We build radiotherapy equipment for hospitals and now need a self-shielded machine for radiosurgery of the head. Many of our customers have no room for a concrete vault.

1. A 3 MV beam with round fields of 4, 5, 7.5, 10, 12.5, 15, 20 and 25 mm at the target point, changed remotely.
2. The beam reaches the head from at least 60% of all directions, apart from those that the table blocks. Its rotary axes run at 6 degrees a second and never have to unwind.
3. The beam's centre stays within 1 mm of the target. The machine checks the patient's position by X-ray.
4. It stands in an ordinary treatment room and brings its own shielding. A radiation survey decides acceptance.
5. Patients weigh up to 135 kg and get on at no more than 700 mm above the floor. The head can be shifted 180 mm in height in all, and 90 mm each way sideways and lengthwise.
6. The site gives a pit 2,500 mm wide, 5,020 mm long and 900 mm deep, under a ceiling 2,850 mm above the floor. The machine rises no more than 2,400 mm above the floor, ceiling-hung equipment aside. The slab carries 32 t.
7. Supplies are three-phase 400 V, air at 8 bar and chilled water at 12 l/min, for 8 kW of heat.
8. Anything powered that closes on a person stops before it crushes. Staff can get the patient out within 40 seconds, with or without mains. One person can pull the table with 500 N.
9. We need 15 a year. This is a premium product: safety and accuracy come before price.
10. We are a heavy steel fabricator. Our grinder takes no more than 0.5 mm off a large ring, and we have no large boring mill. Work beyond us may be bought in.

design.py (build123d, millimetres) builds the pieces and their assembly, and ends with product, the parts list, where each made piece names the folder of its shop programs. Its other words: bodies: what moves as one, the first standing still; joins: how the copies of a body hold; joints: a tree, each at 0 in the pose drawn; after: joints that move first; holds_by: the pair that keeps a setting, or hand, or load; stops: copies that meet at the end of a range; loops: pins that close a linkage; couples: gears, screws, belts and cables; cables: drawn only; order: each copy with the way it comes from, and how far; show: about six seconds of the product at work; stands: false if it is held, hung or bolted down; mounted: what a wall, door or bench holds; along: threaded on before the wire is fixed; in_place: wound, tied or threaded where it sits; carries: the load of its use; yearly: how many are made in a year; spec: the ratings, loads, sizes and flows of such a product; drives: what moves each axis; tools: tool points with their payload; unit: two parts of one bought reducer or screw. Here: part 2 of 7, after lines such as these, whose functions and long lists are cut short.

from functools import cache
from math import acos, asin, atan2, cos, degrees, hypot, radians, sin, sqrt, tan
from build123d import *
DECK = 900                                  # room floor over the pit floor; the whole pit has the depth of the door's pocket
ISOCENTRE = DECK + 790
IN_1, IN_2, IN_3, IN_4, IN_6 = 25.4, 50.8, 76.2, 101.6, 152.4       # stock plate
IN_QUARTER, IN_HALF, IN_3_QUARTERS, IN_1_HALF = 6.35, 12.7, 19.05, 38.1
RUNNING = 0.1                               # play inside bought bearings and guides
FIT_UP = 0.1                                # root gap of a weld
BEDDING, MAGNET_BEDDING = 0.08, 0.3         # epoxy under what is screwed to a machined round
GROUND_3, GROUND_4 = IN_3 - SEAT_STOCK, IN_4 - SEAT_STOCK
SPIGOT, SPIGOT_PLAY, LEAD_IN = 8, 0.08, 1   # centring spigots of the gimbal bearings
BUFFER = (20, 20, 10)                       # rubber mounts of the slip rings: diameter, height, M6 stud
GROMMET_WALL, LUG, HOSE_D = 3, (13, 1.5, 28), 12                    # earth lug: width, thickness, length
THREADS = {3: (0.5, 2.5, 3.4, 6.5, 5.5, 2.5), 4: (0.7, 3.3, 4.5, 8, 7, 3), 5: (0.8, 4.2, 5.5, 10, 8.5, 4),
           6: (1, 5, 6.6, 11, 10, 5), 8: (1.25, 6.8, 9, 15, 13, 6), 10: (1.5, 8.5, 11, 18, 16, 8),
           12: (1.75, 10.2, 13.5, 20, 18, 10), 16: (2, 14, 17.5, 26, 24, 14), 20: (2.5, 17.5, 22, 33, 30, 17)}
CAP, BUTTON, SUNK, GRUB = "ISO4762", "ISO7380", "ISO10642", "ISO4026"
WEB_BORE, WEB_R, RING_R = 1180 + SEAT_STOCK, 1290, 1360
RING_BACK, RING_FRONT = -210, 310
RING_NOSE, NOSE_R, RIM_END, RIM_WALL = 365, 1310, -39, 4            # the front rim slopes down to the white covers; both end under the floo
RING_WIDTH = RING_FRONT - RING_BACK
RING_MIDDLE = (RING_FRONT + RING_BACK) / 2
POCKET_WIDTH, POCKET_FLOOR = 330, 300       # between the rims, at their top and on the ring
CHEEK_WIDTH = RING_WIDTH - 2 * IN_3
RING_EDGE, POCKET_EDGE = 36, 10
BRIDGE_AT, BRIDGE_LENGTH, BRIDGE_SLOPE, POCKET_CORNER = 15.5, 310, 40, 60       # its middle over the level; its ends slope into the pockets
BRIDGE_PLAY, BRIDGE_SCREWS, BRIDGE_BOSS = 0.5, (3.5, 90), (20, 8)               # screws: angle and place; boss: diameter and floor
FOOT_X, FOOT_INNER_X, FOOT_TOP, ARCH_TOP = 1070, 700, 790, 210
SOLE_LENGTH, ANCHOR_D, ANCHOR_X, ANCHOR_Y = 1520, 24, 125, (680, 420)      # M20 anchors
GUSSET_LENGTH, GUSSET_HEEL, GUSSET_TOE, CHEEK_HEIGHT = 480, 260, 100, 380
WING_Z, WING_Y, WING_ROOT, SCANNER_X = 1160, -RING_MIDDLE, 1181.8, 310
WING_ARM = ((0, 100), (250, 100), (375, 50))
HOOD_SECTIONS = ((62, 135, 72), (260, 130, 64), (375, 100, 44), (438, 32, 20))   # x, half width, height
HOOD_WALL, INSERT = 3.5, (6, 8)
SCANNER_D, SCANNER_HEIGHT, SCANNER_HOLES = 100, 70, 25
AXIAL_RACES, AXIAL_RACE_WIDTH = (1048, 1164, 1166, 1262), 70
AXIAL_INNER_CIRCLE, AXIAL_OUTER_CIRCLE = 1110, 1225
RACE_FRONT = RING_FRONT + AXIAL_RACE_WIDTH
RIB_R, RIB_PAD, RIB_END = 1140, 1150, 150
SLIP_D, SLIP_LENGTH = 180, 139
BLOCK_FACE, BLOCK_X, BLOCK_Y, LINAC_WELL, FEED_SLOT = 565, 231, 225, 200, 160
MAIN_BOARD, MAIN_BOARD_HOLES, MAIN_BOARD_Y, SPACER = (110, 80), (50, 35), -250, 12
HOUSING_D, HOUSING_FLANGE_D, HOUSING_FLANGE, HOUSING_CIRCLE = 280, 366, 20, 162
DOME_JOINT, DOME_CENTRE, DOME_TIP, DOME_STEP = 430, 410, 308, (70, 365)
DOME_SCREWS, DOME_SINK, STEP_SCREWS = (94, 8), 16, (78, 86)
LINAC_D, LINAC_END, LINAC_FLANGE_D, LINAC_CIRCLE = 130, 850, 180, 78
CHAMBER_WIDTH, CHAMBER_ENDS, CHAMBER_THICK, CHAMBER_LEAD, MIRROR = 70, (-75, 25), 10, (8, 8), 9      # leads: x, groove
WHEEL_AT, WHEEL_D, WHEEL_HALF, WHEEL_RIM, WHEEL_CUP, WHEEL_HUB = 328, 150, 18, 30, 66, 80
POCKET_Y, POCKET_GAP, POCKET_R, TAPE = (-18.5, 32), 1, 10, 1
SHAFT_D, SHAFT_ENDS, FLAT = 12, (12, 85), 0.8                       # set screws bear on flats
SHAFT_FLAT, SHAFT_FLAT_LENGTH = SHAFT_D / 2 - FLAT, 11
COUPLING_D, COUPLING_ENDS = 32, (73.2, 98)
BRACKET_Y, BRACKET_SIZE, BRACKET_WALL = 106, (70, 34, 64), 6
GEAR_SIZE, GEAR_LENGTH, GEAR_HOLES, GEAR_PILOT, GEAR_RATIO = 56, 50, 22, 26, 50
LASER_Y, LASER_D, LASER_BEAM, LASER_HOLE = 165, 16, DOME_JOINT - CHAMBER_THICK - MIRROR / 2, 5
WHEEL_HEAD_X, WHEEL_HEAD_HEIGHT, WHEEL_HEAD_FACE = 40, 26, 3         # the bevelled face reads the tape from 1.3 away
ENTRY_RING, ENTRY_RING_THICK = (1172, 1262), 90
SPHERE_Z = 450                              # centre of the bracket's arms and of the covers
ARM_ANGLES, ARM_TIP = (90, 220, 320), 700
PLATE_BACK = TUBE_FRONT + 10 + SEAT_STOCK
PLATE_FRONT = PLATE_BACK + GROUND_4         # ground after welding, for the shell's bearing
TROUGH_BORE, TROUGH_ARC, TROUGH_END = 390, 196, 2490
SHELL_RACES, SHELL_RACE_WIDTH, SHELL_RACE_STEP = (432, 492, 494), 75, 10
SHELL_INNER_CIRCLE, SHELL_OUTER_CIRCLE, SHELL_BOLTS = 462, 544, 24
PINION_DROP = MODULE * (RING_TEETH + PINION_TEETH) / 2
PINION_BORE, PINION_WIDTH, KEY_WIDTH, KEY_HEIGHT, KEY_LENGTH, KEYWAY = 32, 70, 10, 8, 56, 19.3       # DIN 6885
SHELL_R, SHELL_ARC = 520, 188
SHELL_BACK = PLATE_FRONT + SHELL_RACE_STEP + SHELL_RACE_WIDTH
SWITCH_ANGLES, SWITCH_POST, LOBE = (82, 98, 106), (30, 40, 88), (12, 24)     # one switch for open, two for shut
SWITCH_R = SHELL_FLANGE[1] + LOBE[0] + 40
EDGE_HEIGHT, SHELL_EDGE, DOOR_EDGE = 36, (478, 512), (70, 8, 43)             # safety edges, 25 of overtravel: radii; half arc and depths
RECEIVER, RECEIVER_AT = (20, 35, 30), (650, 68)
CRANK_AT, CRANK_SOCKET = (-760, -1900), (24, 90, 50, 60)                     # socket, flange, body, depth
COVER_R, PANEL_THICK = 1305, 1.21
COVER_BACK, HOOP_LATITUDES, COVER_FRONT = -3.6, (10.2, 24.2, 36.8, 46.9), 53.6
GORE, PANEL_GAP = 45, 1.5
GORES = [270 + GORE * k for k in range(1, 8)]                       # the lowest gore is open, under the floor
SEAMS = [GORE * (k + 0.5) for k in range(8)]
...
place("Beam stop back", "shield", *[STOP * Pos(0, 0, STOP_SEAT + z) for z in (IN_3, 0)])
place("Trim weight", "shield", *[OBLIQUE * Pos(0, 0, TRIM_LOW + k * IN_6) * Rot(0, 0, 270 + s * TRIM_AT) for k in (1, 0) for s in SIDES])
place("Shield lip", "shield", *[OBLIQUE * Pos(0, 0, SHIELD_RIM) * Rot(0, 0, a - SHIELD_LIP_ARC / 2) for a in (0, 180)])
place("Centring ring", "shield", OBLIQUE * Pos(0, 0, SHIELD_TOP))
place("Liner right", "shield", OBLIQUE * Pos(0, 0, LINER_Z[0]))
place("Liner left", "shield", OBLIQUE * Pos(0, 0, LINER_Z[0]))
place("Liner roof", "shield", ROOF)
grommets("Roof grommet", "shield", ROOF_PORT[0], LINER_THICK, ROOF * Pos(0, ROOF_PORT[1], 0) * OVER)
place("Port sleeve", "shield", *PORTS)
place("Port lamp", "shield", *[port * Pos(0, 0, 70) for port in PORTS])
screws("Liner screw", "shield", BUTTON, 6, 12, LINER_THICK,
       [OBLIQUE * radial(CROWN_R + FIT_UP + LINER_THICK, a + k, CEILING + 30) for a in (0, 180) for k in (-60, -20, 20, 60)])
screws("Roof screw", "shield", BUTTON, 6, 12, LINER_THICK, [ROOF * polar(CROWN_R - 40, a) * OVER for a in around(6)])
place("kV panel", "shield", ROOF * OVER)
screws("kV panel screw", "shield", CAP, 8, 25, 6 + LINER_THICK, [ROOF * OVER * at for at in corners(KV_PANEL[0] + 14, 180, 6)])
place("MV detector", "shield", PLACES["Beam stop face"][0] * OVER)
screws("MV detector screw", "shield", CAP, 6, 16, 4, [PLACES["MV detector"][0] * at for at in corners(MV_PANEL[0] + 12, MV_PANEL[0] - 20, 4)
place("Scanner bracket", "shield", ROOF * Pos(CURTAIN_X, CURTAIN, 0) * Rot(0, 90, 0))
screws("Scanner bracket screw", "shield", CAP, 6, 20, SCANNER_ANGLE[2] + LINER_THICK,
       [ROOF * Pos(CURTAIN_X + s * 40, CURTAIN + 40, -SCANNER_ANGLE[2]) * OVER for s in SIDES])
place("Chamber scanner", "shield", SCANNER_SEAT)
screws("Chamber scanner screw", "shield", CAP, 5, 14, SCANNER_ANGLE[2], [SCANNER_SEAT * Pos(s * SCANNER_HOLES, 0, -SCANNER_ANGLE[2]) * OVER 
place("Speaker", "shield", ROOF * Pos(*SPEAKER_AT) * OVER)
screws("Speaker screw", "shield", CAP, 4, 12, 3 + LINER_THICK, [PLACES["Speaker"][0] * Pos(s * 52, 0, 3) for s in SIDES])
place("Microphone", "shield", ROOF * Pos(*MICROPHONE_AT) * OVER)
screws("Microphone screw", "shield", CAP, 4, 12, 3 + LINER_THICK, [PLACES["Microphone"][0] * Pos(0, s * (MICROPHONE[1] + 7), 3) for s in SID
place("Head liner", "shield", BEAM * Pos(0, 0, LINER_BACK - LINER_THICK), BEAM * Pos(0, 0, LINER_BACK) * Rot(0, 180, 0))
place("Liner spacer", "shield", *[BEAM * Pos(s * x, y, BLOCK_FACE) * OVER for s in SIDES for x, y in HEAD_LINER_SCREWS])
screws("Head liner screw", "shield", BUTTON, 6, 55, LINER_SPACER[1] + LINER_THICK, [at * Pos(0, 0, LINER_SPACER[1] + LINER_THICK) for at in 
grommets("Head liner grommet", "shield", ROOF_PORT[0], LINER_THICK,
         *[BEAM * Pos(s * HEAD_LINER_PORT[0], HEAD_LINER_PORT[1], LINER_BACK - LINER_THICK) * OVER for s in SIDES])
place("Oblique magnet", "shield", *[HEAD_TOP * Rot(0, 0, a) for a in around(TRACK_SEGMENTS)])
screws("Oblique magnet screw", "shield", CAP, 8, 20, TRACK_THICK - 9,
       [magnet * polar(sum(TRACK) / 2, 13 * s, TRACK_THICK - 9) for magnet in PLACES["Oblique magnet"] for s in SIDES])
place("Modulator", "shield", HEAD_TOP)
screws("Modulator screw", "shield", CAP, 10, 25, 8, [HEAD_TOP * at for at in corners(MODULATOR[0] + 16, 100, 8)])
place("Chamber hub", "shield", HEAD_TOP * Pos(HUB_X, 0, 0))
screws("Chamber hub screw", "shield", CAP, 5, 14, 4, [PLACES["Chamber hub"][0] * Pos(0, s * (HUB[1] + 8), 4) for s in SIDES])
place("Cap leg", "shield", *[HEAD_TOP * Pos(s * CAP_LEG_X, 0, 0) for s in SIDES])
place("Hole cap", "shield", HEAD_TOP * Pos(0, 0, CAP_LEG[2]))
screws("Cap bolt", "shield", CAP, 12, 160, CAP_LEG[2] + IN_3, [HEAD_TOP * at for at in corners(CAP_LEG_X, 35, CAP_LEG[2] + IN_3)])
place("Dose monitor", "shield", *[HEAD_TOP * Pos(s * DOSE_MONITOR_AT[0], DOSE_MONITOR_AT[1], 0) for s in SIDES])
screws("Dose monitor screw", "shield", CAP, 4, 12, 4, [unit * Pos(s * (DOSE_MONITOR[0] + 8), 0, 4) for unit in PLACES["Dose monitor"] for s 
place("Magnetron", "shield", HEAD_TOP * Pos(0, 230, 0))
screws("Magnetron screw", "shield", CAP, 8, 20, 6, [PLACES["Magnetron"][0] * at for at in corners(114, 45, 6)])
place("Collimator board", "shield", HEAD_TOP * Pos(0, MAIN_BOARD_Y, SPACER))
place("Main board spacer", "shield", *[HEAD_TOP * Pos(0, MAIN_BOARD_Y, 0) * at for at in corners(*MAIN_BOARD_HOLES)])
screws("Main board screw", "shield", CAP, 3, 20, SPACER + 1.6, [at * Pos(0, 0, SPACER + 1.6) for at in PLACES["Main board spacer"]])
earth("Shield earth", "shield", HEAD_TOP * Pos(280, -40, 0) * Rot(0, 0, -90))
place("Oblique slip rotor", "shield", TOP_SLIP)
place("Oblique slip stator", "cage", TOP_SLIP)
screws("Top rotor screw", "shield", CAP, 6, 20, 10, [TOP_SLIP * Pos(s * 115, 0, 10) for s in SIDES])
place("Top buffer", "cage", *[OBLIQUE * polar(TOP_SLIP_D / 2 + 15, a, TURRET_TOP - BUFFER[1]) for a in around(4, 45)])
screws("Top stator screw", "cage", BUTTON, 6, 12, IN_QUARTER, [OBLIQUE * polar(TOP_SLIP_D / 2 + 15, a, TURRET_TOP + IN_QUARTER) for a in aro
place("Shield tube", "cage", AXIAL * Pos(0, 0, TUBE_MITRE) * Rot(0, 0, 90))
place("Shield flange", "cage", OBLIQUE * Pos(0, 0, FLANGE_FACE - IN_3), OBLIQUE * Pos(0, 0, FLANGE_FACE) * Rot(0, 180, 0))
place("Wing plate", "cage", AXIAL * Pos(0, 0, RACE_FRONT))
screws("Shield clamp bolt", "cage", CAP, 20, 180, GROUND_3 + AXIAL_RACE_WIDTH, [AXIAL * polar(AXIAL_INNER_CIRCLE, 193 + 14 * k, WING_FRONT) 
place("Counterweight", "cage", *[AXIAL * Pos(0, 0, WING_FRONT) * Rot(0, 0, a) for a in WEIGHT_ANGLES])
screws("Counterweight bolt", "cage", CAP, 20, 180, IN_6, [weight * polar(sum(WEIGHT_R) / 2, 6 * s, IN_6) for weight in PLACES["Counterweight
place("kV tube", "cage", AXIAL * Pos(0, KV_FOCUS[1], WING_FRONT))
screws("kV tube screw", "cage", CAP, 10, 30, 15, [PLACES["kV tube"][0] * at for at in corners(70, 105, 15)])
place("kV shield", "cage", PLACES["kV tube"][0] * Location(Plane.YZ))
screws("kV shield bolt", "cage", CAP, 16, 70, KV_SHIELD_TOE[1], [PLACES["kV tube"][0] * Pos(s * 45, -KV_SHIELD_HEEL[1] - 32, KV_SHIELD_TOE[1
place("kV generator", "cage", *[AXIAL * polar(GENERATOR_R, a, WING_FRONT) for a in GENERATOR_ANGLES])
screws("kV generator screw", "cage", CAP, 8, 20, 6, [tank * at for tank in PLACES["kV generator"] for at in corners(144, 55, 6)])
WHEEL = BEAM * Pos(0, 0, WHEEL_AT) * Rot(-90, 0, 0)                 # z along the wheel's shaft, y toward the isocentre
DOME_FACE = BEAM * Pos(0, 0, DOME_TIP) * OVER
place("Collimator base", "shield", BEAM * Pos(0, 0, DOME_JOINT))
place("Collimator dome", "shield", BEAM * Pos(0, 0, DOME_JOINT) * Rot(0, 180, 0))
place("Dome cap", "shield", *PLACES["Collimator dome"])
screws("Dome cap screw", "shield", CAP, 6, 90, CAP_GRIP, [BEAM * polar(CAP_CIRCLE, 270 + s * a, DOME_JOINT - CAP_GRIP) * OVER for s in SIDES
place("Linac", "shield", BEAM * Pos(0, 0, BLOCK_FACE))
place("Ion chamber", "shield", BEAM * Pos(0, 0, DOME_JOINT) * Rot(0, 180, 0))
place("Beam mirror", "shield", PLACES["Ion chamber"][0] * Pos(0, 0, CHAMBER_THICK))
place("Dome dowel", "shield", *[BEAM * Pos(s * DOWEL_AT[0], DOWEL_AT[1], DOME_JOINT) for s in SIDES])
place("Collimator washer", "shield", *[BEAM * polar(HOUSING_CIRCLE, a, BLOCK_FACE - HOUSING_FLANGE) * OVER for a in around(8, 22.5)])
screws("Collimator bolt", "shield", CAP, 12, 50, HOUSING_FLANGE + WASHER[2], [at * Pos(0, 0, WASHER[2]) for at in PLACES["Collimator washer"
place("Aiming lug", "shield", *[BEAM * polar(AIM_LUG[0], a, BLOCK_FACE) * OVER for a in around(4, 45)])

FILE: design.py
screws("Aiming screw", "shield", GRUB, 10, 35, 0, [BEAM * radial(HOUSING_FLANGE_D / 2 + 35, a, BLOCK_FACE - HOUSING_FLANGE / 2 - 2) for a in around(4, 45)])
screws("Linac screw", "shield", CAP, 8, 25, 12, [BEAM * polar(LINAC_CIRCLE, a, BLOCK_FACE + 12) for a in around(4, 45)])
screws("Dome screw", "shield", CAP, 12, 130, DOME_JOINT - DOME_TIP - DOME_SINK,
       [BEAM * Pos(s * DOME_SCREWS[0], DOME_SCREWS[1], DOME_TIP + DOME_SINK) * OVER for s in SIDES])
screws("Step screw", "shield", CAP, 12, 80, DOME_JOINT - DOME_STEP[1], [BEAM * Pos(s * STEP_SCREWS[0], STEP_SCREWS[1], DOME_STEP[1]) * OVER for s in SIDES])
screws("Ion chamber screw", "shield", CAP, 4, 12, 5, [BEAM * Pos(s * 10, CHAMBER_ENDS[0] + 15, DOME_JOINT - 5) * OVER for s in SIDES])
place("Collimator wheel", "wheel", WHEEL)
place("Wheel tape", "wheel", WHEEL * Pos(0, 0, WHEEL_HALF + 2))
place("Wheel shaft", "wheel", WHEEL * Pos(0, 0, SHAFT_ENDS[0]))
place("Wheel bushing", "shield", WHEEL * Pos(0, 0, POCKET_Y[1]))
place("Wheel coupling", "wheel", WHEEL * Pos(0, 0, COUPLING_ENDS[0]))
screws("Coupling set screw", "wheel", GRUB, 5, 10, 0, [WHEEL * radial(SHAFT_FLAT + 10, 90, z) for z in (79, 92)])
place("Gear bracket", "shield", BEAM * Pos(0, BRACKET_Y, DOME_STEP[1]) * Location(Plane((0, 0, 0), (0, 0, -1), (-1, 0, 0))))
screws("Gear bracket screw", "shield", CAP, 5, 16, BRACKET_WALL, [BEAM * Pos(s * 24, 86, DOME_STEP[1] - BRACKET_WALL) * OVER for s in SIDES])
GEAR = WHEEL * Pos(0, 0, BRACKET_Y)
place("Wheel gear housing", "shield", GEAR)
place("Wheel flexspline", "wheel", GEAR)
place("Wheel wave generator", "wheel rotor", GEAR)
place("Wheel motor stator", "shield", GEAR * Pos(0, 0, GEAR_LENGTH))
place("Wheel motor rotor", "wheel rotor", GEAR * Pos(0, 0, GEAR_LENGTH))
screws("Wheel gear screw", "shield", CAP, 4, 14, BRACKET_WALL, [GEAR * at * OVER for at in corners(GEAR_HOLES, GEAR_HOLES, -BRACKET_WALL)])
screws("Wheel motor screw", "shield", CAP, 4, 12, 5, [GEAR * polar(23, a, GEAR_LENGTH + 5) for a in (45, 225)])
screws("Wave generator set screw", "wheel rotor", GRUB, 3, 6, 0, [GEAR * radial(4 - FLAT + 6, 0, 40)])
place("Wheel read head", "shield", *[DOME_FACE * Pos(s * WHEEL_HEAD_X, -43, 0) for s in SIDES])
screws("Wheel head screw", "shield", CAP, 3, 30, WHEEL_HEAD_HEIGHT, [head * Pos(0, s * 5, WHEEL_HEAD_HEIGHT) for head in PLACES["Wheel read head"] for s in SIDES])
place("Patient camera", "shield", *[DOME_FACE * Pos(s * 61, -46, 0) for s in SIDES])
screws("Camera screw", "shield", CAP, 3, 20, 14, [camera * Pos(0, s * 9, 14) for camera in PLACES["Patient camera"] for s in SIDES])
place("Laser saddle", "shield", BEAM * Pos(0, 0, LASER_BEAM + 20))
place("Alignment laser", "shield", BEAM * Pos(0, LASER_Y, LASER_BEAM))
screws("Saddle screw", "shield", CAP, 5, 16, 6, [BEAM * radial(HOUSING_D / 2 + 6, 90 + 11 * s, LASER_BEAM + 40) for s in SIDES])

place("Entry ring", "frame", *[AXIAL * Pos(0, 0, RACE_FRONT) * Rot(0, 0, a) for a in (0, 180)])
screws("Entry ring bolt", "frame", CAP, 20, 200, AXIAL_RACE_WIDTH + ENTRY_RING_THICK,
       [AXIAL * polar(AXIAL_OUTER_CIRCLE, a, RACE_FRONT + ENTRY_RING_THICK) for a in around(12, 15)])
place("Entry arm", "frame", *[AXIAL * Pos(0, 0, SPHERE_Z) * Rot(0, 0, a) * Rot(90, 0, 0) for a in ARM_ANGLES])
place("Entry plate", "frame", AXIAL * Pos(0, 0, PLATE_BACK))
place("Trough", "frame", ENTRY * Pos(0, 0, PLATE_FRONT))
place("Switch post", "frame", *[ENTRY * polar(SWITCH_R, a, PLATE_FRONT) for a in SWITCH_ANGLES])
place("Shell switch", "frame", *[post * Pos(0, 0, SWITCH_POST[2]) for post in PLACES["Switch post"]])
screws("Shell switch screw", "frame", CAP, 4, 25, 18, [switch * Pos(0, s * 9, 18) for switch in PLACES["Shell switch"] for s in SIDES])
place("Shell inner race", "frame", ENTRY * Pos(0, 0, PLATE_FRONT))
place("Shell gear race", "shell", ENTRY * Pos(0, 0, PLATE_FRONT + SHELL_RACE_STEP))
screws("Shell race bolt", "frame", CAP, 12, 100, SHELL_RACE_WIDTH,
       [ENTRY * polar(SHELL_INNER_CIRCLE, a, PLATE_FRONT + SHELL_RACE_WIDTH) for a in around(SHELL_BOLTS, 7.5)])
place("Shell flange", "shell", ENTRY * Pos(0, 0, SHELL_BACK))
place("Shell", "shell", ENTRY * Pos(0, 0, SHELL_BACK + IN_1))
place("Shell end ring", "shell", ENTRY * Pos(0, 0, TROUGH_END - IN_1))
place("Shell edge", "shell", *[ENTRY * Rot(0, 0, 270 + s * SHELL_ARC / 2) * Pos(0, s * EDGE_HEIGHT / 2, SHELL_BACK + IN_1) for s in SIDES])
place("Edge receiver", "frame", ENTRY * polar(*RECEIVER_AT, PLATE_FRONT))
screws("Receiver screw", "frame", CAP, 4, 12, 4, [PLACES["Edge receiver"][0] * Pos(0, s * (RECEIVER[1] + 8), 4) for s in SIDES])
screws("Shell bolt", "shell", CAP, 12, 45, IN_1, [ENTRY * polar(SHELL_OUTER_CIRCLE, a, SHELL_BACK + IN_1) for a in around(12)])
GEARMOTOR = ENTRY * Pos(0, -PINION_DROP, PLATE_BACK)
PINION_SEAT = GROUND_4 + SHELL_RACE_STEP
place("Shell gearmotor", "frame", GEARMOTOR)
place("Shell gearmotor shaft", "pinion", GEARMOTOR)
screws("Gearmotor bolt", "frame", CAP, 10, 35, 15, [GEARMOTOR * at * OVER for at in corners(58, 58, -15)])
place("Pinion", "pinion", GEARMOTOR * Pos(0, 0, PINION_SEAT))
place("Pinion key", "pinion", GEARMOTOR * Pos(PINION_BORE / 2 - 5, 0, PINION_SEAT + PINION_WIDTH / 2) * Rot(0, 90, 0))
place("Pinion washer", "pinion", GEARMOTOR * Pos(0, 0, PINION_SEAT + PINION_WIDTH))
screws("Pinion screw", "pinion", CAP, 12, 30, IN_QUARTER + 1, [GEARMOTOR * Pos(0, 0, PINION_SEAT + PINION_WIDTH + IN_QUARTER)])

SPHERE = AXIAL * Pos(0, 0, SPHERE_Z)


def off_seam(latitude, distance):
    return degrees(distance / (COVER_R * cos(radians(latitude))))


def band_frame(band):
    return on_sphere(0, sum(BANDS[band]) / 2, 0)


def panel_screws(band):
    low, high = BANDS[band]
    latitudes = (low + degrees(PANEL_SCREW[1] / COVER_R), high - degrees(1.2 * PANEL_SCREW[1] / COVER_R))
    return [on_sphere(s * (GORE / 2 - off_seam(a, PANEL_SCREW[0])), a, COVER_R) for a in latitudes for s in SIDES]


PANELS = ("Panel A", "Panel B", "Panel C", "Panel D", "Panel E")
HOOPS = ("Hoop A", "Hoop B", "Hoop C", "Hoop D")
SIGHT_GORES = (405, 495)
for band, name in enumerate(PANELS):
    place(name, "frame", *[SPHERE * Rot(0, 0, a) * band_frame(band) for a in GORES if band != 3 or a not in SIGHT_GORES])
place("Sight panel", "frame", SPHERE * Rot(0, 0, SIGHT_GORES[0]) * band_frame(3))
place("Sight panel left", "frame", SPHERE * Rot(0, 0, SIGHT_GORES[1]) * band_frame(3))
screws("Panel screw", "frame", BUTTON, 4, 8, PANEL_THICK, [SPHERE * Rot(0, 0, a) * at for band in range(5) for a in GORES for at in panel_screws(band)])
HOOP_ARCS = [GORE - off_seam(latitude, PANEL_GAP) for latitude in HOOP_LATITUDES]
for latitude, arc, name in zip(HOOP_LATITUDES, HOOP_ARCS, HOOPS):
    place(name, "frame", *[SPHERE * Pos(0, 0, COVER_R * sin(radians(latitude))) * Rot(0, 0, a - arc / 2) for a in GORES])
HOOP_SEAT = COVER_R - PANEL_THICK
screws("Hoop screw", "frame", BUTTON, 5, 12, HOOP_THICK, [SPHERE * on_sphere(a + s * (GORE / 2 - off_seam(latitude, PANEL_SCREW[0])), latitude, HOOP_SEAT + HOOP_THICK)
                                                          for latitude in HOOP_LATITUDES for a in GORES for s in SIDES])
place("Cover rib", "frame", *[SPHERE * Rot(0, 0, a) * Rot(90, 0, 0) for a in SEAMS])
place("Rib spacer", "frame", *[SPHERE * on_sphere(a, 0, ENTRY_RING[1]) for a in SEAMS])
screws("Cover rib screw", "frame", SUNK, 8, 55, RIB_SPACER + COVER_RIB_THICK, [SPHERE * on_sphere(a, 0, COVER_RIB_R + COVER_RIB_THICK / 2) for a in SEAMS])
PORTAL = AXIAL * Pos(0, 0, PORTAL_BACK)
place("Portal collar", "frame", PORTAL)
place("Portal plate", "frame", PORTAL, PORTAL * Pos(0, 0, PORTAL_PLATE_THICK) * Rot(0, 180, 0))
screws("Portal screw", "frame", BUTTON, 6, 12, PORTAL_PLATE_THICK, [PORTAL * polar(PORTAL_SCREW_R, a, PORTAL_PLATE_THICK) for a in SEAMS])
grommets("Portal grommet", "frame", PORTAL_PORT[0], PORTAL_PLATE_THICK, PORTAL * polar(*PORTAL_PORT[1:], PORTAL_PLATE_THICK))
place("Portal LED ring", "frame", PORTAL * Pos(0, LED_RING[0], PORTAL_PLATE_THICK))
place("Diffuser", "frame", PORTAL)


def on_skirt(angle, z):
    """A place on the outside of the diffuser's drafted skirt, with z pointing out of it."""
    r = PORTAL_R + 0.1 + DIFFUSER_WALL + (COLLAR_HEIGHT - z) * tan(radians(DIFFUSER_DRAFT))
    return radial(r, angle, z) * Rot(0, -DIFFUSER_DRAFT, 0)


SKIRT_SEAT = on_skirt(0, DIFFUSER_SCREW_Z - 4).position.X + 0.1
screws("Diffuser screw", "frame", BUTTON, 4, 10, SKIRT_SEAT - PORTAL_R, [PORTAL * radial(SKIRT_SEAT, a, DIFFUSER_SCREW_Z) for a in around(6, 60)])
BUTTON_SEATS = [on_skirt(a, STOP_BUTTON_Z) for a in STOP_BUTTON_ANGLES]
for name, seat in zip(("Stop knob", "Release button", "Stop button"), BUTTON_SEATS):
    place(name, "frame", PORTAL * seat * Pos(0, 0, 0.03))
place("Contact block", "frame", *[PORTAL * seat * Pos(0, 0, -DIFFUSER_WALL - 0.2) for seat in BUTTON_SEATS])


def along_y(x, y, z):
    """x points toward the foot end."""
    return Pos(x, y, z) * Rot(0, 0, -90)

def guides(stage, on, moves, rails, length, runners, grip, screw_length, head=CAP):
    """Rails with their runners, and the screws of both."""
    count = length // RAIL_PITCH
    place(f"{stage} rail", on, *rails)
    place(f"{stage} runner", moves, *runners)
    screws(f"{stage} rail screw", on, CAP, 5, 20, RAIL_HEIGHT - 8,
           [rail * Pos(RAIL_PITCH * (k - (count - 1) / 2), 0, RAIL_HEIGHT - 8) for rail in rails for k in range(count)])
    screws(f"{stage} runner screw", moves, head, 6, screw_length, grip, [runner * at for runner in runners for at in corners(*RUNNER_HOLES, GUIDE_HEIGHT + grip)])


def screw_drive(stage, on, moves, nut, stroke, out, grip, screw_length, head=CAP):
    """A ball screw whose nut stands at the place nut, out from its end of travel at the motor."""
    frame, turning = nut * Pos(-out - NUT[0] / 2, 0, 0), f"{stage.lower()} screw"
    axis = frame * Pos(0, 0, SCREW_HEIGHT) * Rot(0, -90, 0)
    place(f"{stage} support", on, frame)
    place(f"{stage} tail bearing", on, frame * Pos(stroke + NUT[0], 0, 0))
    place(f"{stage} ball screw", turning, axis)
    place(f"{stage} ball nut", moves, nut)
    place(f"{stage} coupling", turning, axis * Pos(0, 0, COUPLING_AT))
    place(f"{stage} motor stator", on, axis * Pos(0, 0, SUPPORT_LENGTH))
    place(f"{stage} motor rotor", turning, axis * Pos(0, 0, SUPPORT_LENGTH))
    screws(f"{stage} set screw", turning, GRUB, 5, 10, 0, [axis * radial(r - FLAT + 10, 0, COUPLING_AT + z) for r, z in COUPLING_SCREWS])
    screws(f"{stage} motor screw", on, CAP, 5, 14, 7, [axis * polar(SERVO_CIRCLE / 2, a, SUPPORT_LENGTH + 7) for a in around(4, 45)])
    screws(f"{stage} support screw", on, CAP, 6, 16, SUPPORT_FOOT[1],
           [frame * Pos(x, s * SUPPORT_FOOT[0], SUPPORT_FOOT[1]) for x in (15 - SUPPORT_LENGTH, -15, stroke + NUT[0] + TAIL_LENGTH / 2) for s in SIDES])
    screws(f"{stage} nut screw", moves, head, 5, screw_length, grip, [nut * at for at in corners(*NUT_HOLES, NUT[2] + grip)])


SEAT_Y = 5 + CART_LENGTH / 2 - TROUGH_END
place("Drive seat", "frame", Pos(0, SEAT_Y, DRIVE_SEAT_Z))
place("Rail seat", "frame", *[Pos(0, SEAT_Y, CART_Z - GUIDE_HEIGHT - RAIL_SEAT[2]) * Rot(0, 0, a) * Pos(LOWER_RAIL_X, 0, 0) for a in (0, 180)])
RAIL_PINS = [Pos(-RAIL_SHOULDER - RAIL_PIN[0] / 2, y, RAIL_SEAT[2] + SHOULDER_HEIGHT - RAIL_PIN[1] / 2) for y in RAIL_PIN_Y]
place("Rail pin", "frame", *[seat * at for seat in PLACES["Rail seat"] for at in RAIL_PINS])
guides("Lower", "frame", "lower cart", [along_y(s * LOWER_RAIL_X, SEAT_Y, CART_Z - GUIDE_HEIGHT) for s in SIDES], CART_LENGTH,
       [along_y(s * LOWER_RAIL_X, y, CART_Z - GUIDE_HEIGHT) for s in SIDES for y in LOWER_RUNNERS], IN_1, 35, SUNK)
screw_drive("Lower", "frame", "lower cart", along_y(0, LOWER_NUT_Y, CART_Z - NUT[2]), LOWER_STROKE, LOWER_STROKE, IN_1, 35)
CART_Y = sum(CART_ENDS) / 2
place("Cart floor", "lower cart", Pos(0, CART_Y, CART_Z))
place("Cart beam", "lower cart", *[Pos(0, CART_Y, CART_TOP) * Rot(0, 0, a) * Rot(90, 0, 0) for a in (0, 180)])
place("Cable tray", "lower cart", Pos(0, sum(TRAY_ENDS) / 2, CART_TOP) * Rot(90, 0, 0))
guides("Upper", "lower cart", "upper cart", [along_y(s * UPPER_RAIL_X, CART_Y, TABLE_Z - GUIDE_HEIGHT) for s in SIDES], CART_LENGTH,
       [along_y(s * UPPER_RAIL_X, y, TABLE_Z - GUIDE_HEIGHT) for s in SIDES for y in UPPER_RUNNERS], IN_1, 35)
screw_drive("Upper", "lower cart", "upper cart", along_y(0, UPPER_NUT_Y, CART_TOP), UPPER_STROKE, UPPER_STROKE, RISER + IN_1, 45)
TABLE_LENGTH, TABLE_Y = TABLE_ENDS[1] - TABLE_ENDS[0], sum(TABLE_ENDS) / 2
place("Nut riser", "upper cart", along_y(0, UPPER_NUT_Y, CART_TOP + NUT[2]))
place("Table deck", "upper cart", Pos(0, TABLE_Y, TABLE_Z))
place("Table side", "upper cart", *[Pos(s * (TABLE_HALF - SIDE_BOX[0] / 2), TABLE_Y, TABLE_TOP + SIDE_BOX[1] / 2) * Rot(90, 0, 0) for s in SIDES])
place("Edge strip", "upper cart", *[Pos(x, TABLE_ENDS[0], TABLE_Z) * Location(Plane.YZ) for x in (DECK_HALF, -DECK_HALF - EDGE_STRIP)])
screws("Edge strip screw", "upper cart", BUTTON, 5, 12, EDGE_STRIP,
       [Pos(0, TABLE_ENDS[0] + STRIP_SCREWS[0] + STRIP_SCREWS[1] * k, TABLE_Z + IN_1 / 2) * radial(DECK_HALF + EDGE_STRIP, a) for a in (0, 180) for k in range(STRIP_SCREWS[2])])
place("Table end", "upper cart", Pos(0, TABLE_ENDS[0], TABLE_Z) * Rot(90, 0, 0))
place("Table keel", "upper cart", *[Pos(s * KEEL_X, TABLE_ENDS[0], TABLE_Z) * Rot(0, 0, 90) * Rot(90, 0, 0) for s in SIDES])
place("Table handle", "upper cart", Pos(0, HANDLE_Y, TABLE_TOP) * Rot(90, 0, 0))
place("Table light", "upper cart", *[Pos(s * (TABLE_HALF - 12), TABLE_Y, TABLE_Z) * OVER for s in SIDES])
place("Table edge", "upper cart", Pos(0, TABLE_ENDS[0], TABLE_Z - KEEL_DEPTH))
grommets("Deck grommet", "upper cart", DECK_PORT, IN_1, Pos(*MOTOR_PORT, TABLE_TOP))
grommets("Light grommet", "upper cart", DECK_PORT, IN_1, *[Pos(s * LIGHT_PORT[0], LIGHT_PORT[1], TABLE_TOP) for s in SIDES])

PITCH = Pos(0, PIVOT_Y, TABLE_TOP + PIVOT_HEIGHT)
PIVOTS = [PITCH * Rot(0, 0, a) * Pos(RAMP_X + IN_HALF, 0, 0) * Rot(0, 0, 90) * Rot(90, 0, 0) for a in (0, 180)]    # z outward
place("Pivot lug", "upper cart", *[pivot * Pos(0, 0, 2.1) for pivot in PIVOTS])
place("Pivot bushing", "upper cart", *[pivot * Pos(0, 0, 0.1) for pivot in PIVOTS])
place("Pivot screw", "pitch frame", *PIVOTS)
CARRIAGE = along_y(0, PIVOT_Y + ROLLER_ARM, TABLE_TOP)
guides("Pitch", "upper cart", "pitch carriage", [along_y(s * PITCH_RAIL_X, PIVOT_Y + ROLLER_ARM - PITCH_STROKE / 2, TABLE_TOP) for s in SIDES], PITCH_RAIL_LENGTH,
       [CARRIAGE * Pos(0, s * PITCH_RAIL_X, 0) for s in SIDES], CARRIAGE_TOP, 60)
screw_drive("Pitch", "upper cart", "pitch carriage", CARRIAGE * Rot(0, 0, 180), PITCH_STROKE, PITCH_STROKE, GUIDE_HEIGHT + CARRIAGE_TOP - NUT[2], 25)
place("Pitch carriage", "pitch carriage", CARRIAGE * Pos(0, 0, GUIDE_HEIGHT))
place("Pitch brake", "upper cart", PLACES["Pitch tail bearing"][0] * Pos(TAIL_LENGTH, 0, SCREW_HEIGHT) * Rot(0, 90, 0))
screws("Pitch brake screw", "upper cart", CAP, 4, 25, PITCH_BRAKE[1] - 4.5, [PLACES["Pitch brake"][0] * Pos(0, s * 14, PITCH_BRAKE[1] - 4.5) for s in SIDES])
place("Pitch roller", "pitch carriage", *[PITCH * Pos(s * CARRIAGE_HALF, ROLLER_ARM, ROLLER_RISE) * Rot(0, s * 90, 0) for s in SIDES])
place("Ramp", "pitch frame", *[PITCH * Pos(s * (RAMP_X + IN_HALF / 2), 0, 0) * Rot(0, 0, 90) * Rot(90, 0, 0) for s in SIDES])
place("Pitch beam", "pitch frame", *PLACES["Ramp"])
place("Pitch plate", "pitch frame", PITCH * Pos(0, 0, PITCH_PLATE_Z))
place("Yaw shelf", "pitch frame", PITCH * Pos(0, YAW_DRIVE_Y, SHELF_Z))
place("Bed pad", "pitch frame", *[PITCH * Pos(s * (RAMP_X + IN_HALF / 2), PAD_Y, RAMP_TOP) for s in SIDES])
screws("Pad screw", "pitch frame", SUNK, 4, 14, IN_QUARTER - 1, [pad * Pos(0, s * PAD_SCREW_Y, IN_QUARTER - 1) for pad in PLACES["Bed pad"] for s in SIDES])
YAW_NUT = PITCH * Pos(YAW_PIN_X, YAW_DRIVE_Y, SHELF_Z + IN_HALF)
screw_drive("Yaw", "pitch frame", "yaw nut", YAW_NUT, YAW_STROKE, YAW_STROKE / 2, GUIDE_HEIGHT + YAW_CARRIAGE_TOP - NUT[2], 25, SUNK)
YAW_GUIDE = YAW_NUT * Pos(0, YAW_RAIL_Y, 0)
guides("Yaw", "pitch frame", "yaw nut", [YAW_GUIDE], YAW_RAIL_LENGTH, [YAW_GUIDE], YAW_CARRIAGE_TOP, 60, SUNK)
place("Yaw carriage", "yaw nut", YAW_NUT * Pos(0, 0, GUIDE_HEIGHT))
place("Yaw roller", "yaw nut", YAW_GUIDE * Pos(0, 0, GUIDE_HEIGHT + YAW_CARRIAGE_TOP))
YAW_ARM = YAW_DRIVE_Y + YAW_RAIL_Y - YAW_Y
BED = PITCH * Pos(0, YAW_Y, BED_Z)
place("Yaw inner race", "bed", BED * Pos(0, 0, -YAW_HEIGHT - YAW_SHIM))
place("Yaw outer race", "pitch frame", BED * Pos(0, 0, -YAW_HEIGHT - YAW_SHIM))
place("Inner shim", "bed", BED * Pos(0, 0, -YAW_SHIM))
place("Outer shim", "pitch frame", BED * Pos(0, 0, -YAW_HEIGHT - 2 * YAW_SHIM))

screws("Yaw race screw", "pitch frame", CAP, 5, 30, YAW_HEIGHT - YAW_SINK + YAW_SHIM, [BED * polar(YAW_CIRCLES[1], a, -YAW_SHIM - YAW_SINK) for a in around(YAW_BOLTS)])
place("Bed plate", "bed", BED)
screws("Bed screw", "bed", SUNK, 5, 50, BED_THICK + YAW_SHIM, [BED * polar(YAW_CIRCLES[0], a, BED_THICK) for a in around(YAW_BOLTS)])
place("Head board", "bed", BED)
screws("Head board screw", "bed", SUNK, 8, 55, BED_THICK, [BED * Pos(x, BED_OUTLINE[-1][1] - y, BED_THICK) for x in (-190, 0, 190) for y in (30, BOARD_LAP - 30)])
place("Mattress", "bed", BED * Pos(0, 0, BED_THICK))
place("Arm wrap", "bed", BED * Pos(0, WRAP_AT, BED_THICK + MATTRESS))
place("Head rest", "bed", BED * Pos(0, HEAD_AT, BED_THICK))
place("Mask clamp", "bed", *[BED * Pos(s * MASK_CLAMP_AT[0], MASK_CLAMP_AT[1], BED_THICK) for s in SIDES])
screws("Mask clamp screw", "bed", CAP, 5, 20, 10, [clamp * Pos(0, s * 65, 10) for clamp in PLACES["Mask clamp"] for s in SIDES])

DOOR = Pos(0, DOOR_BACK, DOOR_EYE) * Rot(90, 0, 0)
UPRIGHT_Y = DOOR_FRONT - GUIDE_HEIGHT
place("Door leaf", "door", DOOR)
place("Door edge", "door", DOOR)
place("Door lug", "door", Pos(0, DOOR_FRONT, LUG_Z))
DOOR_GUIDES = [Pos(s * DOOR_RAIL_X, DOOR_FRONT, 0) * Rot(90, 0, 0) * Rot(0, 0, 90) for s in SIDES]
guides("Door", "door", "frame", [at * Pos(DOOR_RAIL_Z, 0, 0) for at in DOOR_GUIDES], DOOR_RAIL_LENGTH,
       [at * Pos(z, 0, 0) for at in DOOR_GUIDES for z in DOOR_RUNNER_Z], IN_3_QUARTERS, 30)
place("Door flag", "door", *[Pos(s * FLAG_X, DOOR_FRONT, DOOR_SWITCH_AT[1] - DOOR_STROKE) * Rot(90, 0, 0) for s in SIDES])
place("Door switch", "frame", *[Pos(0, UPRIGHT_Y - IN_3_QUARTERS, DOOR_SWITCH_AT[1]) * Rot(90, 0, 0) * Rot(0, 0, a) * Pos(-DOOR_SWITCH_AT[0], 0, 0) for a in (180, 0)])
screws("Door switch screw", "frame", CAP, 4, 25, 18, [switch * Pos(0, s * 9, 18) for switch in PLACES["Door switch"] for s in SIDES])
place("Door sill", "frame", Pos(0, DOOR_BACK + DOOR_GAP, DECK) * Location(Plane.YZ))
screws("Sill screw", "frame", BUTTON, 6, 14, SILL[2], [Pos(s * x, DOOR_BACK + DOOR_GAP + SILL[0] / 2, DECK + SILL[2]) for s in SIDES for x in SILL_SCREWS])
place("Door base", "frame", Pos(0, DOOR_FRONT - DOOR_GAP, 0))
place("Door valve", "frame", Pos(*DOOR_VALVE_AT, IN_1))
screws("Door valve screw", "frame", BUTTON, 4, 10, 4, [PLACES["Door valve"][0] * Pos(0, s * (DOOR_VALVE[1] + 7), 4) for s in SIDES])
place("Door upright", "frame", *[Pos(s * DOOR_RAIL_X, UPRIGHT_Y, IN_1) * Rot(90, 0, 0) for s in SIDES])
place("Door brace", "frame", *[Pos(s * DOOR_RAIL_X, UPRIGHT_Y - IN_3_QUARTERS, IN_1) * Rot(0, 0, -90) * Rot(90, 0, 0) for s in SIDES])
CYLINDER = Pos(0, CYLINDER_Y, IN_1)
place("Door cylinder", "frame", CYLINDER)
place("Door piston", "door", CYLINDER)
screws("Cylinder bolt", "frame", CAP, 12, 35, 16, [CYLINDER * at for at in corners(75, 37.5, 16)])
place("Piston nut", "door", Pos(0, CYLINDER_Y, LUG_Z + IN_1))
GUARD = Pos(0, GUARD_FRONT, DECK + GUARD_FOOT)
place("Guard foot", "frame", GUARD * Pos(0, 0, -GUARD_FOOT))
place("Door guard", "frame", GUARD)
grommets("Guard grommet", "frame", HOSE_PORT[0], GUARD_THICK, GUARD * Pos(HOSE_PORT[1], GUARD_THICK, HOSE_PORT[2]) * Rot(-90, 0, 0))
place("Cowl", "frame", GUARD * Rot(90, 0, 0))
place("Cowl front", "frame", GUARD * Rot(90, 0, 0) * Pos(0, 0, COWL_DEPTH))
screws("Guard screw", "frame", BUTTON, 6, 14, GUARD_FOOT, [GUARD * Pos(s * (GUARD_HALF + 13), y, 0) for s in SIDES for y in (25, GUARD_DEPTH - 25)])
VALVE = GUARD * Pos(GUARD_THICK - COWL_HALF, -COWL_DEPTH / 2, 110) * Rot(0, 90, 0)
place("Relief valve", "frame", VALVE)
screws("Valve screw", "frame", BUTTON, 4, 10, GUARD_THICK, [VALVE * Pos(0, s * 22, -GUARD_THICK) * OVER for s in SIDES])

FLOOR_Z = DECK - FLOOR_THICK
FLOOR_BEAM_Z = FLOOR_Z - FLOOR_BOX[1] / 2
place("Floor beam", "frame", *[Pos(s * FLOOR_BEAM_X, PIT_FRONT, FLOOR_BEAM_Z) * Rot(-90, 0, 0) for s in SIDES])
place("Floor leg", "frame", *[Pos(s * FLOOR_BEAM_X, y, 0) for s in SIDES for y in LEG_Y])
place("Cross beam", "frame", *[Pos(0, y, FLOOR_BEAM_Z) * Rot(0, 90, 0) for y in CROSS_BEAM_Y])
place("Floor bracket", "frame", *[Pos(s * (FLOOR_BEAM_X - FLOOR_BOX[0] / 2), y, FLOOR_BEAM_Z) * Rot(0, -s * 90, 0) for s in SIDES for y in FLOOR_SEAMS[1:]])
place("Floor ledger", "frame", *[Pos(s * (FLOOR_BEAM_X - FLOOR_BOX[0] / 2), CROSS_BEAM_Y[1] - FLOOR_BOX[0], FLOOR_BEAM_Z) * Rot(0, -s * 90, 0) for s in SIDES])
for name in ("Floor front", "Floor entry", "Floor side right", "Floor side left", "Floor rear right", "Floor rear left"):
    place(name, "frame", Pos(0, 0, FLOOR_Z))
screws("Floor screw", "frame", SUNK, 6, 16, FLOOR_THICK, [Pos(s * FLOOR_BEAM_X, y, DECK) for s in SIDES for y in FLOOR_SCREW_Y])
place("Kerb", "frame", *[Pos(0, 0, DECK) * Rot(0, 0, 90 + s * (KERB_ARC / 2 + 0.1)) for s in SIDES])
screws("Kerb screw", "frame", BUTTON, 6, 14, KERB[3], [kerb * polar(KERB_SCREW_R, a, KERB[3]) for kerb in PLACES["Kerb"] for a in (-30, 0, 30)])
place("Crank socket", "frame", Pos(*CRANK_AT, FLOOR_Z))
screws("Crank socket screw", "frame", SUNK, 5, 16, FLOOR_THICK, [Pos(*CRANK_AT, DECK) * Pos(s * 35, 0) for s in SIDES])

SLIP_END = RIB_PAD + IN_2 + SLIP_LENGTH
POST_Y = SLIP_END + BUFFER[1]
POST_WEB = Pos(0, POST_Y + POST[2], 0) * Rot(-90, 0, 0) * Rot(0, 0, 180)        # y up, z rearward
place("Post foot", "frame", Pos(0, POST_Y + POST[1] / 2, 0))
place("Rear post", "frame", Pos(0, POST_Y, IN_HALF))
screws("Slip stator screw", "frame", CAP, 6, 14, POST[2], [POST_WEB * Pos(0, ISOCENTRE, 0) * at for at in corners(36, 55)])
place("Rear buffer", "frame", *[screw * Pos(0, 0, -POST[2] - BUFFER[1]) for screw in PLACES["Slip stator screw"]])
INLET = POST_WEB * Pos(0, INLET_Z, POST[1] - POST[2])
place("Inlet plate", "frame", INLET)
place("Inlet connector", "frame", INLET * Pos(0, 0, INLET_PLATE[1]))
screws("Inlet screw", "frame", CAP, 5, 10, 4, [PLACES["Inlet connector"][0] * at for at in corners(*INLET_HOLES, 4)])
POST_PORTS = [POST_WEB * Pos(0, ISOCENTRE, 0), *[POST_WEB * Pos(0, z, -POST[2]) * OVER for z in (INLET_Z - 30, INLET_Z + 30, STOP_PORT_Z, WING_Z - 45)]]
grommets("Post grommet", "frame", POST_PORT, POST[2], *POST_PORTS)
WATER_Y = POST_Y + (POST[1] + POST[2]) / 2
place("Water coupling", "frame", *[Pos(0, WATER_Y, WATER_Z) * radial(POST[0] / 2, a) for a in (0, 180)])
earth("Earth", "frame", POST_WEB * Pos(0, EARTH_Z, 0) * Rot(0, 0, 90), Pos(-300, -RING_BACK, 290) * Rot(-90, 0, 0) * Rot(0, 0, 90),
      Pos(FLOOR_BEAM_X - FLOOR_BOX[0] / 2, 900, FLOOR_BEAM_Z) * Rot(0, -90, 0) * Rot(0, 0, 180), Pos(220, -2770, IN_1))
place("Stop board", "frame", POST_WEB * Pos(0, STOP_BOARD_Z, SPACER))
place("Stop board spacer", "frame", *[POST_WEB * Pos(0, STOP_BOARD_Z, 0) * at for at in corners(*STOP_BOARD_HOLES)])
screws("Stop board screw", "frame", CAP, 3, 20, SPACER + 1.6, [at * Pos(0, 0, SPACER + 1.6) for at in PLACES["Stop board spacer"]])
place("Stop hood", "frame", POST_WEB * Pos(0, STOP_BOARD_Z, 0))
screws("Stop hood screw", "frame", CAP, 4, 10, 3, [PLACES["Stop hood"][0] * Pos(s * 25, STOP_HOOD[1] + 15, 3) for s in SIDES])
place("Safety controller", "frame", Pos(0, POST_Y, CONTROLLER_Z) * Rot(90, 0, 0))
screws("Controller screw", "frame", CAP, 5, 10, 4, [PLACES["Safety controller"][0] * Pos(0, s * (CONTROLLER[1] + 8), 4) for s in SIDES])
SOCKETS = [(SOCKET_PITCH[0] * (column - 1.5), SOCKET_PITCH[1] * (row - 1.5)) for row in range(4) for column in range(4)]
place("Rear shelf", "frame", Pos(0, POST_Y - REAR_SHELF[1] / 2, WING_Z))
place("Rear scanner", "frame", *[PLACES["Rear shelf"][0] * Pos(s * REAR_SCANNER_X, 0, 0) * OVER for s in SIDES])
screws("Rear scanner screw", "frame", CAP, 5, 20, IN_HALF, [at * Pos(0, s * SCANNER_HOLES, -IN_HALF) * OVER for at in PLACES["Rear scanner"] for s in SIDES])

SCREEN_AT = Pos(*PENDANT_AT) * Rot(0, 0, 90) * Rot(90, 0, 0)        # y up, z toward the viewer
SCREEN_Y = PENDANT[1] / 2 - PENDANT_RIM - SCREEN[0] / 2
ELBOW, WRIST = Pos(PENDANT_ARM_X, *PENDANT_ELBOW), Pos(PENDANT_ARM_X, *PENDANT_WRIST)
ARM_REACH = WRIST.position - ELBOW.position
place("Pendant column", "frame", ELBOW * Pos(0, 0, KNUCKLE[2] + RUNNING))
place("Pendant swivel", "pendant swivel", ELBOW)
place("Pendant arm", "pendant arm", ELBOW * Rot(degrees(atan2(ARM_REACH.Z, ARM_REACH.Y)), 0, 0))
place("Pendant head", "pendant", WRIST)
place("Pendant screen", "pendant", SCREEN_AT)
place("Pendant frame", "pendant", SCREEN_AT)
screws("VESA screw", "pendant", CAP, 4, 12, 5, [SCREEN_AT * Pos(0, SCREEN_Y, 0) * at * OVER for at in corners(50, 50, -SCREEN[1] / 2 - 5)])       # VESA 100
screws("Pendant screw", "pendant", SUNK, 4, 20, PENDANT_RIM,
       [SCREEN_AT * Pos(s * PENDANT[0] / 2, SCREEN_Y + y, 0) * Rot(0, s * 90, 0) for s in SIDES for y in PENDANT_SCREWS])
POD_AT = SCREEN_AT * Pos(0, POD_TOP, -IN_1_HALF / 2)
place("Pendant pod", "pendant", POD_AT)
screws("Pod screw", "pendant", CAP, 4, 55, POD[2], [POD_AT * Pos(s * (POD[0] + POD_ROOM) / 4, -10, -POD[2]) * OVER for s in SIDES])
place("Pendant stop", "pendant", POD_AT * Pos(0, 0, 1 - POD[2] / 2) * Rot(-90, 0, 0))
place("Pendant contact block", "pendant", PLACES["Pendant stop"][0] * Pos(0, 0, -POD_WALL))

# ---------------------------------------------------------------- features
CUT = Mode.SUBTRACT


def outline(*points):
    """A polygon of corners (x, y) or (x, y, radius)."""
    with BuildSketch(mode=Mode.PRIVATE) as sketch:
        Polygon(*[p[:2] for p in points], align=None)
        for x, y, radius in [p for p in points if len(p) == 3]:
            fillet(sketch.vertices().sort_by_distance((x, y, 0))[0], radius)
    return sketch.sketch


def slab(sketch, z0, z1, at=Location(), mode=Mode.ADD):
    extrude(at * Pos(0, 0, z0) * sketch, amount=z1 - z0, dir=way(at, 0, 0, 1), mode=mode)


def turn(*points, arc=360, start=0, at=Location(), mode=Mode.ADD):
    """Revolves a profile of corners (r, z) about the z axis of at."""
    profile = at * Rot(0, 0, start) * Rot(90, 0, 0) * outline(*points)
    revolve(profile, Axis(at.position, Plane(at).z_dir), arc, mode=mode)


def ring(r0, r1, z0, z1, corner=None, **more):
    turn(*[(r, z, corner) if corner else (r, z) for r, z in ((r0, z0), (r1, z0), (r1, z1), (r0, z1))], **more)


def block(x0, x1, y0, y1, z0, z1, corner=None, at=Location(), mode=Mode.ADD):
    slab(outline(*[(x, y, corner) if corner else (x, y) for x, y in ((x0, y0), (x1, y0), (x1, y1), (x0, y1))]),
         z0, z1, at, mode)


def rod(d, z0, z1, *where, mode=Mode.ADD):
    with Locations(*[at * Pos(0, 0, z0) for at in where or [Location()]]):
        Cylinder(d / 2, z1 - z0, align=(Align.CENTER, Align.CENTER, Align.MIN), mode=mode)


def hole(d, z0, z1, *where):
    rod(d, z0, z1, *where, mode=CUT)


def socket(key, z0, z1):
    with BuildSketch(mode=Mode.PRIVATE) as hexagon:
        RegularPolygon(key / 2, 6, major_radius=False)
    slab(hexagon.sketch, z0, z1, mode=CUT)


def screws_in(part, piece, name):
    """The places of the screws of a set that pass through any copy of a piece, in the piece's own frame."""
    box, found = part.bounding_box(optimal=False), {}
    for at in [copy.inverse() * screw for copy in PLACES[piece] for screw in PLACES[name]]:
        head, shank = at.position, Plane(at).z_dir * (-SCREWS[name][2] / 20)
        if any(all(lo - 0.1 < v < hi + 0.1 for lo, v, hi in zip(box.min, head + shank * k, box.max)) for k in range(21)):
            found[tuple(round(v, 2) + 0.0 for v in head)] = at
    return list(found.values())


def clear_holes(part, piece, *names, sunk=0):
    """Clearance holes, with a counterbore where the head is sunk, or a countersink for a flat head."""
    for name in names:
        standard, d, length, grip = SCREWS[name]
        where = screws_in(part.part, piece, name)
        hole(THREADS[d][2], -grip - 2, 2, *where)
        if sunk:
            hole(THREADS[d][3], 0, sunk + 2, *where)
        if standard == SUNK:
            with Locations(*[at * Pos(0, 0, 1) for at in where]):
                Cone(d / 2, 1.12 * d + 1.1, 0.62 * d + 1.1, align=(Align.CENTER, Align.CENTER, Align.MAX), mode=CUT)


def thread_end(name):
    standard, d, length, grip = SCREWS[name]
    return grip + round(length - grip + 1.5 * THREADS[d][0] + 0.6)


def tap_holes(part, piece, *names, through=0):
    """Tapped holes: blind, with three pitches of core hole under the thread, or through a wall of that thickness."""
    for name in names:
        standard, d, length, grip = SCREWS[name]
        where = screws_in(part.part, piece, name)
        if through:
            hole(d, -grip - through - 1, 2 - grip, *where)
        else:
            hole(d, -thread_end(name), 2 - grip, *where)
            hole(THREADS[d][1], -thread_end(name) - round(3 * THREADS[d][0]), -thread_end(name), *where)


def race(r0, r1, z0, z1, middle, depth, gap=0):
    if gap:
        tip = depth + gap - RUNNING * sqrt(2)
        turn((r0, z0), (r1, z0), (r1, middle - tip), (r1 + tip, middle), (r1, middle + tip), (r1, z1), (r0, z1))
    else:
        turn((r0, z0), (r1, z0), (r1, z1), (r0, z1), (r0, middle + depth), (r0 + depth, middle), (r0, middle - depth))


def spigot(seat, back, z, rise):
    """A bearing ring's centring lip, from the radius back out to the bore of its seat."""
    r, lead = seat - SPIGOT_PLAY, LEAD_IN if rise > 0 else -LEAD_IN
    turn((back, z), (r, z), (r, z + rise - lead), (r - LEAD_IN, z + rise), (back, z + rise))


@cache
def make_grommet(name):
    d, wall = GROMMETS[name]
    r, bore = d / 2, d / 2 - GROMMET_WALL
    back = [(bore, -wall - 3), (r - 1, -wall - 3), (r + 0.8, -wall), (r, -wall)] if wall < 6 else [(bore, -wall), (r, -wall)]
    with BuildPart() as part:
        turn(*back, (r, 0), (r + 4, 0), (r + 2.5, 4), (bore, 4))
    return part.part


@cache
def make_earth_lug():
    width, thick, length = LUG
    with BuildPart() as part:
        block(-width / 2, length, -width / 2, width / 2, 0, thick, corner=6)
        block(12, length - 3, -4, 4, thick, 8)              # crimped barrel
        hole(6.4, 0, thick)
    return part.part


@cache
def make_screw(name):
    standard, d, length, grip = SCREWS[name]
    head, key = THREADS[d][4:]
    with BuildPart() as part:
        if standard == CAP:
            turn((0, -length), (d / 2, -length), (d / 2, 0), (head / 2, 0), (head / 2, d), (0, d))
            socket(key, 0.45 * d, d)
        elif standard == BUTTON:
            r, h = 0.95 * d if d < 6 else 0.875 * d, 0.55 * d
            turn((0, -length), (d / 2, -length), (d / 2, 0), (r, 0), (0.6 * r, h), (0, h))
            socket(0.625 * d, 0.4 * h, h)
        elif standard == SUNK:
            turn((0, -length), (d / 2, -length), (d / 2, -0.62 * d), (1.12 * d, 0), (0, 0))
            socket(0.625 * d, -0.4 * d, 0)
        else:
            rod(d, -length, 0)
            socket(d / 2, -0.5 * d, 0)
    return part.part


# ---------------------------------------------------------------- base ring and foot
@cache
def make_sole():
    half = (FOOT_X - FOOT_INNER_X) / 2
    with BuildPart() as part:
        block(-half, half, -SOLE_LENGTH / 2, SOLE_LENGTH / 2, 0, IN_3, corner=40)
        hole(ANCHOR_D, 0, IN_3, *[at for y in ANCHOR_Y for at in corners(ANCHOR_X, y)])
    return part.part


@cache
def make_cradle():
    with BuildPart() as part:
        with BuildSketch():
            add(outline((-FOOT_X, IN_3), (-FOOT_INNER_X, IN_3), (-FOOT_INNER_X + 150, ARCH_TOP, 150), (FOOT_INNER_X - 150, ARCH_TOP, 150),
                        (FOOT_INNER_X, IN_3), (FOOT_X, IN_3), (FOOT_X, FOOT_TOP), (-FOOT_X, FOOT_TOP)))
            with Locations((0, ISOCENTRE)):
                Circle(WEB_R + FIT_UP, mode=CUT)
        extrude(amount=IN_3)
        tap_holes(part, "Cradle", "Earth screw")
    return part.part


@cache
def make_foot_cheek():
    with BuildPart() as part:
        block(-CHEEK_WIDTH / 2, CHEEK_WIDTH / 2, 0, CHEEK_HEIGHT, 0, IN_1)
    return part.part


@cache
def make_foot_gusset():
    with BuildPart() as part:
        slab(outline((0, 0), (GUSSET_LENGTH, 0), (GUSSET_LENGTH, GUSSET_TOE, 40), (260, GUSSET_TOE, 200), (0, GUSSET_HEEL)), -IN_4 / 2, IN_4 / 2)
    return part.part


@cache
def make_ring_web_top():
    with BuildPart() as part:
        ring(WEB_BORE, WEB_R, 0, RING_WIDTH, arc=180)
        tap_holes(part, "Ring web top", "Outer race bolt", "Entry ring bolt", "Rim screw", "Bridge screw")
    return part.part


@cache
def make_ring_web_bottom():
    with BuildPart() as part:
        ring(WEB_BORE, WEB_R, 0, RING_WIDTH, arc=180)
        tap_holes(part, "Ring web bottom", "Outer race bolt", "Entry ring bolt", "Rim screw")
        clear_holes(part, "Ring web bottom", "Coil bolt", "Brake bolt", "Head block bolt")
    return part.part


def rim_section(side):
    """Corners (r, z) of the front (1) or rear (-1) rim's hollow profile: its outline and its chamber."""
    seat, edge = WEB_R + BEDDING, RING_MIDDLE + side * RING_WIDTH / 2
    floor, top = (RING_MIDDLE + side * width / 2 for width in (POCKET_FLOOR, POCKET_WIDTH))
    outside = [(seat, floor), (RING_R, top, POCKET_EDGE), (RING_R, edge, RING_EDGE), *([(NOSE_R, RING_NOSE), (seat, RING_NOSE)] if side > 0 else [(seat, edge)])]
    low, high = seat + RIM_WALL, RING_R - RIM_WALL
    inside = [(low, floor + side * 1.25 * RIM_WALL), (high - 4, top + side * RIM_WALL), (high, top + side * 2.5 * RIM_WALL)]
    inside += ([(high, edge - 12), (high - 8, edge + 4), (NOSE_R - 2, RING_NOSE - RIM_WALL), (low, RING_NOSE - RIM_WALL)] if side > 0 else
               [(high, edge + RING_EDGE), (high - 9, edge + 13), (RING_R - RING_EDGE, edge + RIM_WALL), (low, edge + RIM_WALL)])
    return outside, inside


def rim_cover(piece, side):
    outside, inside = rim_section(side)
    with BuildPart() as part:
        turn(*outside, start=RIM_END, arc=180 - 2 * RIM_END)
        turn(*inside, start=RIM_END, arc=180 - 2 * RIM_END, mode=CUT)
        where = screws_in(part.part, piece, "Rim screw")
        hole(THREADS[6][2], -RIM_WALL - 1, 1, *where)
        hole(THREADS[6][3], 0, RING_R - WEB_R, *where)
    return part.part


@cache
def make_front_rim_cover():
    return rim_cover("Front rim cover", 1)


@cache
def make_rear_rim_cover():
    return rim_cover("Rear rim cover", -1)


def pocket_end(wall):
    """The end of a pocket as it meets half a bridge, with round corners; wall moves it into the bridge."""
    with BuildPart(mode=Mode.PRIVATE) as room:
        for r, start, width in ((WEB_R - 30, BRIDGE_LENGTH / 2 + BRIDGE_SLOPE, POCKET_FLOOR - 22), (RING_R, BRIDGE_LENGTH / 2 - 8, POCKET_WIDTH - 6)):
            with BuildSketch(Plane.YZ.offset(r)):
                with Locations((start - wall, 0)):
                    RectangleRounded(BRIDGE_LENGTH, width + 2 * wall, POCKET_CORNER + wall, align=(Align.MIN, Align.CENTER))
        loft(ruled=True)
    return room.part


@cache
def make_bridge_cover():
    """Half a bridge; the other is the same piece, turned over."""
    seat, floor, top = WEB_R + BEDDING, POCKET_FLOOR / 2 - BRIDGE_PLAY, POCKET_WIDTH / 2 - BRIDGE_PLAY
    arc, seam, wall = degrees((BRIDGE_LENGTH / 2 + POCKET_CORNER) / WEB_R), degrees(BRIDGE_PLAY / 2 / WEB_R), HOOD_WALL
    with BuildPart(mode=Mode.PRIVATE) as room:
        turn((seat - 1, wall - floor), (RING_R - wall, wall - top + 1), (RING_R - wall, top - wall - 1), (seat - 1, floor - wall), start=seam + degrees(wall / WEB_R), arc=arc - 1.5)
        add(pocket_end(1.2 * wall), mode=CUT)
    bosses = [radial(seat + BRIDGE_BOSS[1], BRIDGE_SCREWS[0], s * BRIDGE_SCREWS[1]) for s in SIDES]
    with BuildPart() as part:
        turn((seat, -floor), (RING_R, -top), (RING_R, top), (seat, floor), start=seam, arc=arc)
        add(pocket_end(0), mode=CUT)
        add(room.part, mode=CUT)
        rod(BRIDGE_BOSS[0], -BRIDGE_BOSS[1], RING_R - seat - BRIDGE_BOSS[1] - 1, *bosses)
        hole(THREADS[6][2], -BRIDGE_BOSS[1], 1, *bosses)
        hole(THREADS[6][3], 0, RING_R - WEB_R, *bosses)
    return part.part


@cache
def make_wing_arm():
    with BuildPart() as part:
        slab(outline(*[(x, -y) for x, y in WING_ARM], *reversed(WING_ARM)), 0, IN_HALF)
        clear_holes(part, "Wing arm", "Zone scanner screw", "Hood screw")
    return part.part


@cache
def make_wing_hood():
    def skin(wall):
        with BuildPart(mode=Mode.PRIVATE) as solid:
            for x, half_width, height in HOOD_SECTIONS:
                with BuildSketch(Plane.YZ.offset(x - (wall if x == HOOD_SECTIONS[-1][0] else 0))):
                    Ellipse(half_width - wall, height - wall)
            loft()
        return solid.part

    outside, inside = skin(0), skin(HOOD_WALL)
    with BuildPart() as part:
        add(outside)
        add(inside, mode=CUT)
        rod(14, IN_HALF, 80, *HOOD_BOSSES)
        add(outside, mode=Mode.INTERSECT)
        split(bisect_by=Plane.XY)
        hole(INSERT[0], IN_HALF, IN_HALF + INSERT[1] + 2, *HOOD_BOSSES)
    return part.part


@cache
def make_hood_insert():
    with BuildPart() as part:
        ring(2.5, INSERT[0] / 2, -INSERT[1], 0)
    return part.part


def scanner(piece, screw):
    with BuildPart() as part:
        r = SCANNER_D / 2
        turn((0, 0), (r, 0), (r, 32), (r - 6, 36), (r - 14, SCANNER_HEIGHT - 8), (r - 8, SCANNER_HEIGHT - 6), (r - 8, SCANNER_HEIGHT), (0, SCANNER_HEIGHT))
        tap_holes(part, piece, screw)
    return part.part


@cache
def make_zone_scanner():
    return scanner("Zone scanner", "Zone scanner screw")
